**Product brief: coded screw-cap freezer tube, 1 ml**

**Who needs it and why**
- Biobanks and drug laboratories keep hundreds of thousands of small samples for years. They need a small screw-cap tube that keeps its identity and its seal in deep cold.
- It is sold sterile, in racks of 96, and used for one sample.

**What it must do**
- Hold 1 ml of watery sample, frozen and thawed in the closed tube without leaking.
- Let a pipette in through a clear opening of at least 5.5 mm. Samples are scarce, so the last drop matters.
- Leave nothing on the way in or out that traps sample.
- Show the contents.
- Carry a 2D code at least 3 mm square, read from below through the rack's floor, and a field of at least 30 x 7 mm on the side for a barcode and number. Neither may come off.

**Handling**
- Opened and closed by gloved fingers, or by a machine while all 96 stand in the rack.
- Cap off in at most 2.5 turns, with at most 120 N mm.
- Survives a heavy-handed twist.

**Fits into**
- 96-position racks: 9 mm grid, 127.76 x 85.48 mm microplate footprint.
- The rack's floor and the capping machine's tooling are our own, and will be drawn to suit the tube.

**Limits**
- Height with cap: at most 60 mm.
- Empty mass: at most 1.5 g.

**Environment**
- -196 °C in nitrogen vapour, not in the liquid.
- 121 °C in an autoclave, cap loosened.
- Wiping with 70% ethanol.

**Business**
- 5 million tubes a year.
- A cheap product, thrown away after use.
- Processes and suppliers are open.

The designer's answer:

## What the grid and the ice demand

Two things set the size: the 9 mm grid and the growth of water as it freezes.

- **Width.** Caps stand side by side, so I allow 8.9 mm and leave 0.1 mm between neighbours.
- **Volume.** 1.0 ml of water becomes about 1.09 ml of ice. The bore holds 1.15 ml to the brim.
- **Pressure.** Shut over 1 ml, about 0.15 ml of air is squeezed into 0.06 ml: 0.15 / 0.06 x 273 / 293 = 2.3 bar absolute, or 1.3 bar above the outside. I design for 2 bar.
- **Torque.** I take 200 N mm as a heavy-handed twist.

## Working inwards from 8.9 mm

With the thread outside the neck, the diameters follow one another:

- 8.9 mm outside, less two skirt walls of about 0.5 mm, gives the cap's thread at 7.9 mm
- less 0.1 mm of play: neck thread 7.8 mm
- less two thread depths of 0.25 mm: root 7.3 mm
- less two walls of 0.6 mm: bore 6.1 mm, against the 5.5 mm asked

The bore flares to 6.4 mm at the mouth to lead a tip in.

| Choice | Options | Verdict |
|---|---|---|
| Thread | Inside the mouth | A wider mouth, but sample and tips touch the thread |
| | **Outside the neck** | Smooth bore of 6.1 mm |
| Starts | One, 0.75 mm pitch | 2.8 mm of travel takes 3.7 turns: too many |
| | One, 1.5 mm pitch, a third as deep | Depth 0.5 mm leaves a 5.6 mm bore, barely enough |
| | **Two, 0.75 mm pitch** | 2.8 / 1.5 = 1.9 turns |
| Seal | Bare plastic plug | Relies on an interference that creeps away over years |
| | Loose O-ring | Five million more parts to place, and it can drop out |
| | **Soft ring moulded into the cap** | Stays in the cap |
| Code ground | Glued label | The glue must bear both -196 and 121 °C |
| | Whole tube opaque | Hides the sample |
| | **Opaque panel moulded into the tube** | Fused in, with no glue to fail; the rest stays clear |

The lead angle is atan(1.5 / (π x 7.55)) = 3.6°, well under the friction angle of plastic on plastic. The cap therefore stays shut without a catch.

## A seal that closes before the cap stops

The neck ends in a plain rim, 0.4 mm wide with rounded edges. It presses into a ring 1.2 mm thick. Shut, the squeeze is 0.2 mm, or 17%, and the skirt still stands 0.1 mm above the collar. Turned further, the skirt lands on the collar at 0.3 mm, or 25%. Any further torque loads the collar and squeezes the ring no more.

The ring is a TPV of 55 Shore A, with a modulus near 3 MPa. At 17% it presses, when new, with at least 3 x 0.17 = 0.5 MPa, against 0.2 MPa from 2 bar. A hollow inside the ring gives it room to bulge.

Under the rim the neck is a plain 7.2 mm pilot, 0.9 mm long. The cap's 8.2 mm countersink finds it from 0.5 mm off centre, and the cap is centred before the threads meet.

## Turning a cap with 0.1 mm around it

No gripper fits between caps in a full rack, so the machine drives from above. The crown has a socket 2.5 mm deep and 6.6 mm wide, with eight splines reaching in to 5.5 mm. The bit holds the removed cap by friction. Fingers use eight notches around the crown. Each spline stands behind a notch, where the wall would otherwise be only 0.3 mm.

The tube must not turn with the cap, and a filled tube of 2 g has just 0.02 N of weight to hold it. Four ribs on a narrow foot therefore stand between keys in the rack's floor. At 200 N mm each takes 200 / 3.3 / 4 = 15 N, about 5 MPa of shear at its root. The ribs end in 64° points, so with pointed keys a tube pressed down turns itself in. Their crests, at 7.2 to 7.3 mm, stay inside the barrel's 7.4 mm.

## Barrel, well and walls

The barrel grows from 7.4 to 8.1 mm and the bore from 5.4 to 6.1 mm, both with about half a degree of draft. The wall stays at 1.0 mm, and 0.9 mm is left between neighbouring barrels at their widest for the rack. The bore narrows to a conical well with a rounded bottom, where the last drop gathers. At this width 1.15 ml needs nearly 47 mm of depth, and the foot and cap bring the height to 52 mm of the 60 mm allowed.

The code panel is 0.35 mm thick, flush, and leaves at least 0.6 mm of clear tube behind it. At 2 bar the hoop stress there is 0.2 x 3.05 / 0.65 = 0.9 MPa. Twisting the neck with 200 N mm gives 5.5 MPa of shear at the thread's first turn, where the flare leaves 0.54 mm of wall. Polypropylene yields near 30 MPa in tension, so about 17 MPa in shear. The thread also pulls on the neck: at a friction of 0.2, about 100 N over 11.5 mm², or 9 MPa. Together that equals √(9² + 3 x 5.5²) = 13 MPa of tension.

## Materials and moulds for five million

Polypropylene bears 121 °C and ethanol. Polyethylene softens in the autoclave, and a glass tube would weigh about 2.5 g with its cap. With tube and cap in the same plastic, both shrink alike in the cold and most of the squeeze stays.

| Piece | Material | Process | What the process asks |
|---|---|---|---|
| Tube | Medical PP, clear | Injection moulding, first shot | Drafted bore on a long, well-centred core; two jaws for the thread; rim formed by the core alone; gate under the foot, where the panel covers it |
| Code panel | Medical PP, white, with laser additive | Second shot over the tube | A crisp bed to shut off on; gate on the back of the disc's rim, away from both code fields |
| Cap | Medical PP, yellow | Injection moulding, first shot | Core that unscrews; 7.35 mm seat inside the 7.4 mm thread crests, so the core's tip passes; notches and socket that hold the cap meanwhile |
| Seal | TPE (medical TPV) | Second shot into the cap | 0.5 mm of plain seat to shut off on; gate on a stem through the deck, away from the sealing face |

Nothing is bought in but the compounds.

## From mould to rack

1. Mould the tube, then the panel onto it.
2. Mould the cap, then the seal into it.
3. Inspect for flash and short shots.
4. Screw the cap on at a set torque and test for leaks.
5. Laser the base code, read it, and mark the matching side codes and the fill warning.
6. Rack 96 tubes, bag and irradiate.

## Check against the brief

| Target | Verdict |
|---|---|
| 9 mm grid | Met only at nominal size: 8.9 mm at the widest. The thread's play lets each cap sit 0.05 mm aside, which can close the 0.1 mm between two caps. Play, lean and mould tolerances must be added up before release, and cap and collar slimmed to suit; the rack must hold each tube upright |
| Microplate footprint | Met by the tubes: 11 x 9 + 8.9 = 107.9 mm by 71.9 mm |
| Height up to 60 mm | Met: 52 mm |
| Mass up to 1.5 g | Met: about 1 g |
| 1 ml, with room for ice | Met at 1.0 ml: 1.09 ml of ice in 1.15 ml to the brim; 1.02 ml already brings about 2 bar |
| No leak, frozen and thawed | To be tested; the ring is stiff in deep cold and cannot follow movement, so the squeeze left there, and after years of setting, has to be worked out first |
| Opening of 5.5 mm | Met: 6.1 mm at the neck; the bore below tapers to 5.4 mm just above the well |
| Last drop | Partly missed: slim tips reach the floor; wide ones stop in the neck and leave an estimated 13 µl (200 µl tips) or 55 µl (1000 µl tips). The grid sets the width and the sample the depth, so I ask the buyer: will laboratories use slim tips for the last drop? |
| Nothing that traps sample | Met in the bore, which is smooth; the seal's shallow hollow can hold a splash. That is still open: it must be made shallower if trials with inverted tubes show a loss |
| Contents visible | Met: the panel covers 125° of the barrel |
| 2D code, 3 mm square | Met: 4.2 mm diagonal on a flat 5.2 mm across; the rack's floor, not drawn yet, must leave a window for it |
| Side field, 30 x 7 mm | Met: 37 x 8 mm at the narrow end, which leaves 7 mm of length for the fill warning |
| Codes stay on | To be tested in ethanol and cold, both the panel's bond and the marks |
| At most 2.5 turns | Met: 1.9 |
| At most 120 N mm to open | To be tested; estimated 40 to 95 before the skirt lands on the collar. Forced harder, the cap takes more to open, so a highest closing torque must be set |
| Heavy-handed twist | Met by working at room temperature; to be tested cold |
| Machine in a full rack | Met in layout; grip of the bit to be tested |
| Gloved fingers | Met out of the rack; in it, only beside empty cells |
| -196 to 121 °C, ethanol | To be tested; polypropylene is brittle in the cold, so knocks matter most |
| Sold sterile | To be tested after irradiation in the bag |
| Cheap | Not costed |

Three weak points remain. The grid leaves the skirt only about 0.5 mm thick at the thread. Overfilling is not forgiven: 1.1 ml freezes to 1.2 ml, more than the tube holds, and the ice can burst it. The laser therefore marks a warning on the panel, in the 7 mm under the collar that the side codes leave free: fill no higher than the collar's underside, where 1 ml stands, 5 mm below the rim. Like the codes, it only changes the panel's colour, not its shape. A barrel 4 mm longer would forgive 1.1 ml, but wide tips would then leave 0.06 to 0.09 ml more. I ask the buyer how closely laboratories fill; unless they keep to 1.0 ml, the barrel must grow. And a tube not fully seated between the keys spins under the machine, which must press every tube home before its bits enter the sockets.

design.py (build123d, millimetres) builds the pieces and their assembly, and ends with product, the parts list, where each made piece names the folder of its shop programs. Its other words: bodies: what moves as one, the first standing still; joins: how the copies of a body hold; joints: a tree, each at 0 in the pose drawn; holds_by: the pair that keeps a setting, or hand, or load; stops: copies that meet at the end of a range; order: each copy with the way it comes from, and how far; show: about six seconds of the product at work; stands: false if it is held, hung or bolted down; comes_out: pulls right out; tube: a soft hose that may be pinched shut; yearly: how many are made in a year; spec: the ratings, loads, sizes and flows of such a product.

FILE: design.py
"""Coded screw-cap cryogenic tube, for 1 ml of sample in a 96 rack. Pieces are drawn upright, the code panel toward +x."""
from math import atan2, degrees, radians, tan

from build123d import *


LENGTH, EDGE, DRAFT = 52, 0.2, 1
# Foot: four pointed ribs turn it in between the pointed keys of the cell in the maker's own rack
BASE_D, FOOT_D, FOOT_H, BASE_EDGE = 6.0, 6.2, 5.2, 0.4
RIBS, RIB_LOW_D, RIB_TOP_D, RIB_W, RIB_Z, RIB_RAMP = 4, 7.2, 7.3, 1.0, 1.3, 0.9
RIB_POINT, RIB_TIP_R = 0.8, 0.15
# Barrel and collar
BARREL_LOW_D, BARREL_TOP_D = 7.4, 8.1
COLLAR_D, COLLAR_Z, COLLAR_H = 8.9, 43, 1.1  # the most that the 9 mm pitch of an SBS 96 rack takes
# Neck: a round thread of the maker's own, a third of its pitch deep, under a plain pilot that ends in the sealing rim
THREAD_D, PITCH, STARTS, NECK_H = 7.8, 0.75, 2, 3.8
THREAD_DEPTH, THREAD_PLAY = 0.25, 0.1  # the cap's is cut larger by the play, which leaves its skirt 0.5: the grid has no room for more
PILOT_D, PILOT_H, LIP = 7.2, 0.9, 0.1
NECK_WALL, MOUTH_D, FLARE_H = 0.6, 6.4, 2  # the wall at the thread's root, below the flare that leads a pipette tip in
BORE_D, BORE_Z = 5.4, 6.9  # half a degree of draft; it holds 1.15 ml
WELL_LOW_D, WELL_D, WELL_Z, WELL_R, FLOOR, BLEND = 3.5, 4.2, 5.5, 1.7, 0.7, 2  # conical well
# Code panel: a second shot of opaque compound that the laser can mark, flush in a bed of the tube
DISC_H, STRAP_ARC, PANEL_ARC, PANEL_H = 1.1, 75, 125, 43.7  # it ends under the collar's top, on which the cap stops
SKIN, DISC_T = 0.35, 0.6  # leaves the tube 0.6 or more under the panel
GATE_MARK_D, GATE_MARK_H = 1.4, 0.1  # the tube's gate mark, which the disc covers
# Cap
CAP_D, CROWN_LOW_D, CROWN_TOP_D, CROWN_H, CROWN_EDGE = COLLAR_D, 8.8, 8.6, 1.9, 0.5
NOTCHES, NOTCH_TOP_W, NOTCH_LOW_W, NOTCH_ROOT_D, NOTCH_ROOT_R, NOTCH_FLARE = 8, 0.9, 0.5, 7.2, 0.15, 0.5
COUNTERSINK_D, COUNTERSINK_H = 8.2, 0.3  # it runs on through the thread's crests, and finds the pilot from 0.5 aside
RUN_OUT, DECK = 0.25, 0.6
SOCKET_D, SPLINE_D, SPLINE_W, SPLINE_ROOT = 6.6, 5.5, 1.3, 0.3  # grips the maker's own decapper spigot by friction
SPLINE_LEAD, SPLINE_LAND = 0.5, 0.5
# Seal: a ring on a thin web, fed by a stem through the middle of the deck
SEAL_T, RING_D, WEB, STEM_D = 1.2, 5.4, 0.6, 1.2
SQUEEZE, CAP_GAP = 0.2, 0.1  # shut, the ring is squeezed 17%; at 25% the skirt lands on the collar

NECK_Z = COLLAR_Z + COLLAR_H
RIM_Z = NECK_Z + NECK_H
PILOT_Z = RIM_Z - PILOT_H
THREAD_Z = PILOT_Z - (THREAD_D - PILOT_D) / 2  # the top of the full thread
ROOT_D = THREAD_D - 2 * THREAD_DEPTH
THROAT_D = ROOT_D - 2 * NECK_WALL
SEAT_D = ROOT_D + THREAD_PLAY / 2  # inside the cap's crests, so that its core unscrews and the seal's core passes them
LEAD = PITCH * STARTS
CAP_Z = NECK_Z + CAP_GAP
CAP_H = LENGTH - CAP_Z
THREAD_END = THREAD_Z + RUN_OUT - CAP_Z  # this and the next five from the cap's mouth
SEAT_Z = THREAD_END + (THREAD_D - SEAT_D) / 2
SEAL_Z = RIM_Z - SQUEEZE - CAP_Z
CEILING_Z = SEAL_Z + SEAL_T
SOCKET_Z = CEILING_Z + DECK
CROWN_Z = CAP_H - CROWN_H
UP = (Align.CENTER, Align.CENTER, Align.MIN)


def corners(sketch, *points):
    """The sketch's vertices at these (radius, height) points."""
    return [sketch.vertices().sort_by_distance((r, z, 0))[0] for r, z in points]


def body_section(inset=0, base_z=0):
    """Half section from the code face to the collar's top; with an inset, that of the panel's bed."""
    base = (BASE_D / 2 - inset, base_z)
    steps = [(d / 2 - inset, z + inset) for d, z in ((FOOT_D, FOOT_H), (BARREL_LOW_D, FOOT_H), (BARREL_TOP_D, COLLAR_Z), (COLLAR_D, COLLAR_Z))]
    with BuildSketch() as section:
        Polygon((0, base_z), base, *steps, (COLLAR_D / 2 - inset, NECK_Z), (0, NECK_Z), align=None)
        fillet(corners(section, base), BASE_EDGE)
        fillet(corners(section, *steps), EDGE)
    return section.sketch


def foot_rib():
    """Its lower end is pointed, and ramps out to the crest like a prow."""
    root, top, side = (BASE_D - SKIN) / 2, FOOT_H + EDGE, RIB_W / 2
    point = (-side, RIB_Z + RIB_POINT), (0, RIB_Z), (side, RIB_Z + RIB_POINT)
    ramp = Vector(RIB_LOW_D / 2 - root, 0, RIB_RAMP)
    with BuildPart() as rib:
        with BuildSketch(Plane.YZ.offset(root)) as plan:
            Polygon(*point, (side, top), (-side, top), align=None)
            fillet(corners(plan, *point), RIB_TIP_R)
        extrude(amount=2 * ramp.length, dir=ramp)
        Cone(RIB_LOW_D / 2, RIB_TOP_D / 2, top, align=UP, mode=Mode.INTERSECT)
        crest = rib.faces().filter_by(GeomType.CONE)[0]
        fillet(crest.edges().sort_by(Axis.Z)[:-1], LIP)
    return rib.part


def second_shot():
    """All that the white compound takes of the tube's outer shape."""
    with BuildSketch() as skin:
        add(body_section())
        add(body_section(SKIN, DISC_T), mode=Mode.SUBTRACT)
    with BuildPart() as panel:
        # Cupped disc, strap and side panel: how far round, from which radius, up to which height
        for arc, radius, height in ((360, 0, DISC_H), (STRAP_ARC, 0, PANEL_H), (PANEL_ARC, BARREL_LOW_D / 2 - SKIN, PANEL_H)):
            with BuildSketch(Plane.XZ.rotated((0, 0, -arc / 2))):
                add(skin.sketch)
                with Locations((radius, 0)):
                    Rectangle(COLLAR_D, height, align=Align.MIN, mode=Mode.INTERSECT)
            revolve(axis=Axis.Z, revolution_arc=arc)
        add(foot_rib())
    return panel.part


def gate_mark():
    with BuildPart() as mark:
        with BuildSketch(Plane.XY.offset(DISC_T)):
            Circle(GATE_MARK_D / 2)
        extrude(amount=-GATE_MARK_H)
    return mark.part


def make_code_panel():
    with BuildPart() as panel:
        add(second_shot())
        add(gate_mark(), mode=Mode.SUBTRACT)
    return panel.part


def bore():
    floor_z = DISC_T + FLOOR
    bends = (WELL_D / 2, WELL_Z), (BORE_D / 2, BORE_Z), (THROAT_D / 2, RIM_Z - FLARE_H)
    with BuildPart() as room:
        with BuildSketch(Plane.XZ) as section:
            Polygon((0, floor_z), (WELL_LOW_D / 2, floor_z), *bends, (MOUTH_D / 2, RIM_Z), (0, RIM_Z), align=None)
            fillet(corners(section, (WELL_LOW_D / 2, floor_z)), WELL_R)
            fillet(corners(section, *bends), BLEND)
        revolve(axis=Axis.Z)
    return room.part


def make_tube():
    with BuildPart() as tube:
        with BuildSketch(Plane.XZ) as section:
            add(body_section())
            Polygon((0, NECK_Z), (THREAD_D / 2, NECK_Z), (THREAD_D / 2, THREAD_Z), (PILOT_D / 2, PILOT_Z), (PILOT_D / 2, RIM_Z), (0, RIM_Z), align=None)
            fillet(corners(section, (THREAD_D / 2, NECK_Z)), LIP)
        revolve(axis=Axis.Z)
        with PolarLocations(0, RIBS):
            add(foot_rib())
        add(bore(), mode=Mode.SUBTRACT)
        fillet(tube.edges().group_by(Axis.Z)[-1], LIP)  # the rim turns in the seal without scoring it
        add(second_shot(), mode=Mode.SUBTRACT)  # the panel's bed, which takes one of the ribs
    return tube.part


def drive_socket():
    """The room for the decapper's spigot: a spline stands behind each notch, with a lead-in on top."""
    with BuildPart() as room:
        with BuildSketch(Plane.XY.offset(CAP_H)) as plan:
            Circle(SOCKET_D / 2)
            with PolarLocations((SPLINE_D + SPLINE_W) / 2, NOTCHES):
                Circle(SPLINE_W / 2, mode=Mode.SUBTRACT)
            fillet(plan.vertices(), SPLINE_ROOT)
        extrude(amount=SOCKET_Z - CAP_H, taper=DRAFT)
        fillet(room.edges().group_by(Axis.Z)[0], EDGE)
        with BuildSketch(Plane.XZ):
            Polygon((0, CAP_H - SPLINE_LEAD), (SPLINE_D / 2 - LIP, CAP_H - SPLINE_LEAD), (NOTCH_ROOT_D / 2 - SPLINE_LAND, CAP_H), (0, CAP_H), align=None)
        revolve(axis=Axis.Z)
    return room.part


def notch():
    with BuildPart() as room:
        with BuildSketch(Plane.YZ.offset(NOTCH_ROOT_D / 2)) as vee:
            Polygon((-NOTCH_LOW_W / 2, CROWN_Z), (NOTCH_LOW_W / 2, CROWN_Z), (NOTCH_TOP_W / 2, CAP_H), (-NOTCH_TOP_W / 2, CAP_H), align=None)
            with Locations((0, CAP_H)):
                Rectangle(NOTCH_TOP_W + 3 * NOTCH_FLARE, NOTCH_FLARE, align=(Align.CENTER, Align.MIN))
            fillet(corners(vee, (-NOTCH_TOP_W / 2, CAP_H), (NOTCH_TOP_W / 2, CAP_H)), NOTCH_FLARE)
            fillet(vee.vertices().group_by(Axis.Y)[0], EDGE)
        extrude(amount=(CAP_D - NOTCH_ROOT_D) / 2)
        fillet(room.faces().sort_by(Axis.X)[0].edges(), NOTCH_ROOT_R)
    return room.part


def cap_bore():
    """Half section of the cap's inside: countersink, thread, and the plain seat that takes the pilot and the seal."""
    ceiling = (SEAT_D / 2 - (CEILING_Z - SEAT_Z) * tan(radians(DRAFT)), CEILING_Z)
    with BuildSketch() as section:
        Polygon((0, 0), (COUNTERSINK_D / 2, 0), (THREAD_D / 2, COUNTERSINK_H), (THREAD_D / 2, THREAD_END),
                (SEAT_D / 2, SEAT_Z), ceiling, (0, CEILING_Z), align=None)
        fillet(corners(section, ceiling), EDGE)
    return section.sketch


def make_cap():
    with BuildPart() as cap:
        with BuildSketch(Plane.XZ) as section:
            Polygon((0, 0), (CAP_D / 2, 0), (CROWN_LOW_D / 2, CROWN_Z), (CROWN_TOP_D / 2, CAP_H), (0, CAP_H), align=None)
            fillet(corners(section, (CROWN_TOP_D / 2, CAP_H)), CROWN_EDGE)
            add(cap_bore(), mode=Mode.SUBTRACT)
        revolve(axis=Axis.Z)
        add(drive_socket(), mode=Mode.SUBTRACT)
        with Locations((0, 0, CEILING_Z)):
            Cylinder(STEM_D / 2, DECK, align=UP, mode=Mode.SUBTRACT)
        with PolarLocations(0, NOTCHES):
            add(notch(), mode=Mode.SUBTRACT)
    return cap.part


def make_seal():
    """Drawn where it lies in the cap. The hollow in the ring gives it room to bulge, and the sample headspace."""
    hollow = (RING_D / 2, SEAL_Z), (RING_D / 2 - LIP, CEILING_Z - WEB)
    with BuildPart() as seal:
        with BuildSketch(Plane.XZ) as section:
            Polygon(*hollow, (0, CEILING_Z - WEB), (0, CEILING_Z), (CAP_D / 2, CEILING_Z), (CAP_D / 2, SEAL_Z), align=None)
            fillet(corners(section, *hollow), EDGE)
            add(cap_bore(), mode=Mode.INTERSECT)
        revolve(axis=Axis.Z)
        with Locations((0, 0, CEILING_Z)):
            Cylinder(STEM_D / 2, DECK, align=UP)
    return seal.part


ROLL, CAP_TURN = 38, -9
LEAN = degrees(atan2((COLLAR_D - BARREL_LOW_D) / 2, COLLAR_Z - FOOT_H))
LYING = Pos(0, 0, COLLAR_D / 2) * Rot(LEAN - 90, 0, 0) * Rot(0, 0, -90 - ROLL) * Pos(0, 0, -COLLAR_Z - EDGE)
ON_NECK = LYING * Pos(0, 0, CAP_Z) * Rot(0, 0, CAP_TURN)


def at(x, y, z):
    """Where a point of the upright tube lies in the product."""
    return list((LYING * Pos(x, y, z)).position)


AXIS = list(Vector(at(0, 0, 1)) - Vector(at(0, 0, 0)))
FOOTWARD = [-a for a in AXIS]

if __name__ == "__main__":
    assembly = Compound(children=[
        LYING * make_tube(),  # Tube-1
        LYING * make_code_panel(),  # Code panel-1
        ON_NECK * make_cap(),  # Cap-1
        ON_NECK * make_seal(),  # Seal-1
    ])

# Two starts, right hand, THREAD_DEPTH deep; the tools and pieces carry it plain at the major diameter
NECK_THREAD = {"male": True, "d": THREAD_D, "pitch": PITCH, "starts": STARTS, "from": [0, 0, THREAD_Z], "to": [0, 0, NECK_Z]}
CAP_THREAD = {"male": False, "d": THREAD_D, "pitch": PITCH, "starts": STARTS, "from": [0, 0, 0], "to": [0, 0, THREAD_END]}
OPEN = 360 * (PILOT_Z - CAP_Z) / LEAD  # degrees until the cap is clear of the thread
SEATING = 360 * SQUEEZE / LEAD  # degrees over which the rim squeezes the seal
LANDED = -360 * CAP_GAP / LEAD  # shut at about 65 N mm; from 100 the cap stops here, on the collar
BAR = 2  # freezing 1 ml in the shut tube gives 1.3; it is autoclaved with the cap loosened
CAP_GRIP = list(Vector(at(0, 0, LENGTH - CAP_H / 3)) + Vector(CROWN_LOW_D / 2, 0, 0))
BARREL_GRIP = list(Vector(at(0, 0, LENGTH / 2)) + Vector((BARREL_LOW_D + BARREL_TOP_D) / 4, 0, 0))
TWIST = {"joint": "cap", "grip": "Cap-1", "at": CAP_GRIP, "hold": "Tube-1", "by": [["Seal-1", "Tube-1"], ["Cap-1", "Tube-1"]]}
# Fingers reach the cap only beside empty cells; in a full rack the tube is lifted by its socket or pushed up from below
RACKING = {"mate": "96-format tube rack", "grip": "Cap-1", "at": CAP_GRIP, "hold": "rack", "by": ["weight", "ribs rubbing in the rack's cell"],
           "source": "estimated, with 1 ml inside"}

product = {
    "name": "Coded screw-cap cryogenic tube",
    "yearly": 5000000,
    "pieces": {
        "Tube": {"folder": "tube", "material": "PP medical", "finish": "clear", "threads": [NECK_THREAD]},
        "Code panel": {"folder": "code_panel", "material": "PP medical", "finish": "#f4f4f8 plastic"},  # filled with white pigment and laser additive
        "Cap": {"folder": "cap", "material": "PP medical", "finish": "#f5d020 plastic", "threads": [CAP_THREAD]},
        "Seal": {"folder": "seal", "material": "TPE", "finish": "#d8d8d0 rubber"},  # a medical TPV (EPDM in PP) of 55 Shore A, which fuses to PP and bears 135 C
    },
    "bodies": {"tube": ["Tube-1", "Code panel-1"], "cap": ["Cap-1", "Seal-1"]},
    "joins": [["Code panel-1", "Tube-1", "overmould"], ["Seal-1", "Cap-1", "overmould"]],
    "joints": [{"name": "cap", "type": "screw", "on": "tube", "moves": "cap", "at": at(0, 0, RIM_Z), "axis": AXIS, "pitch": LEAD,
                "range": [LANDED, OPEN], "comes_out": True, "holds_by": ["Seal-1", "Tube-1"]}],
    "stops": [{"joint": "cap", "at": LANDED, "between": ["Cap-1", "Tube-1"]}],
    "order": [{"put": ["Tube-1"]}, {"put": ["Code panel-1"], "from": FOOTWARD, "travel": LENGTH},
              {"group": "cap", "steps": [{"put": ["Cap-1"]}, {"put": ["Seal-1"], "from": FOOTWARD, "travel": CAP_H}]},
              {"put": ["@cap"], "from": AXIS, "travel": CAP_H}],
    "show": [{"move": {"cap": OPEN}, "seconds": 3}, {"move": {"cap": 0}, "seconds": 3}],
    "stands": False,  # a hand or a rack holds it in use; put down, it lies on its side
    "spec": {
        "grams": 1, "mates": [],  # empty; thread, socket and foot follow no standard
        "wetted": ["Tube-1", "Cap-1", "Seal-1"], "meets": ["water", "ethanol", "autoclave"], "range_c": [-196, 121], "bar": BAR,
        "loads": [{"joint": "cap", "newton_metres": 0.2}, {"in": "Tube-1", "bar": BAR}],
        "flows": [{"of": "water", "bar": BAR, "in": at(0, 0, LENGTH / 2), "out": at(0, COLLAR_D / 2 - EDGE, NECK_Z + CAP_GAP / 2),
                   "open": {"cap": OPEN}, "shut": {"cap": 0}}],
        "acts": [
            {"act": "lift", "mate": "bench", "grip": "Tube-1", "at": BARREL_GRIP, "by": ["weight"], "curve": [[0, 0.01], [LENGTH, 0.01]], "source": "worked"},
            {"act": "tube from hole", **RACKING, "from": 0, "to": COLLAR_Z, "curve": [[0, 0], [0.5, 0.5], [FOOT_H, 0.02], [COLLAR_Z, 0.02]]},
            {"act": "screw cap open", **TWIST, "from": 0, "to": OPEN, "curve": [[0, 0], [3, 55], [SEATING / 2, 25], [SEATING, 3], [OPEN, 1]], "source": "worked"},
            {"act": "lift cap away", "mate": "cap carrier", "grip": "Cap-1", "at": CAP_GRIP, "hold": "Tube-1", "by": ["weight"],
             "curve": [[0, 0.002], [CAP_H, 0.002]], "source": "worked"},
            {"act": "screw cap close", **TWIST, "from": OPEN, "to": 0, "curve": [[OPEN, 1], [SEATING, 3], [SEATING / 2, 32], [0, 65]], "source": "worked"},
            {"act": "tube into hole", **RACKING, "from": COLLAR_Z, "to": 0, "curve": [[COLLAR_Z, -0.02], [FOOT_H, -0.02], [0.5, 0.5], [0, 1]]},
        ],
    },
}
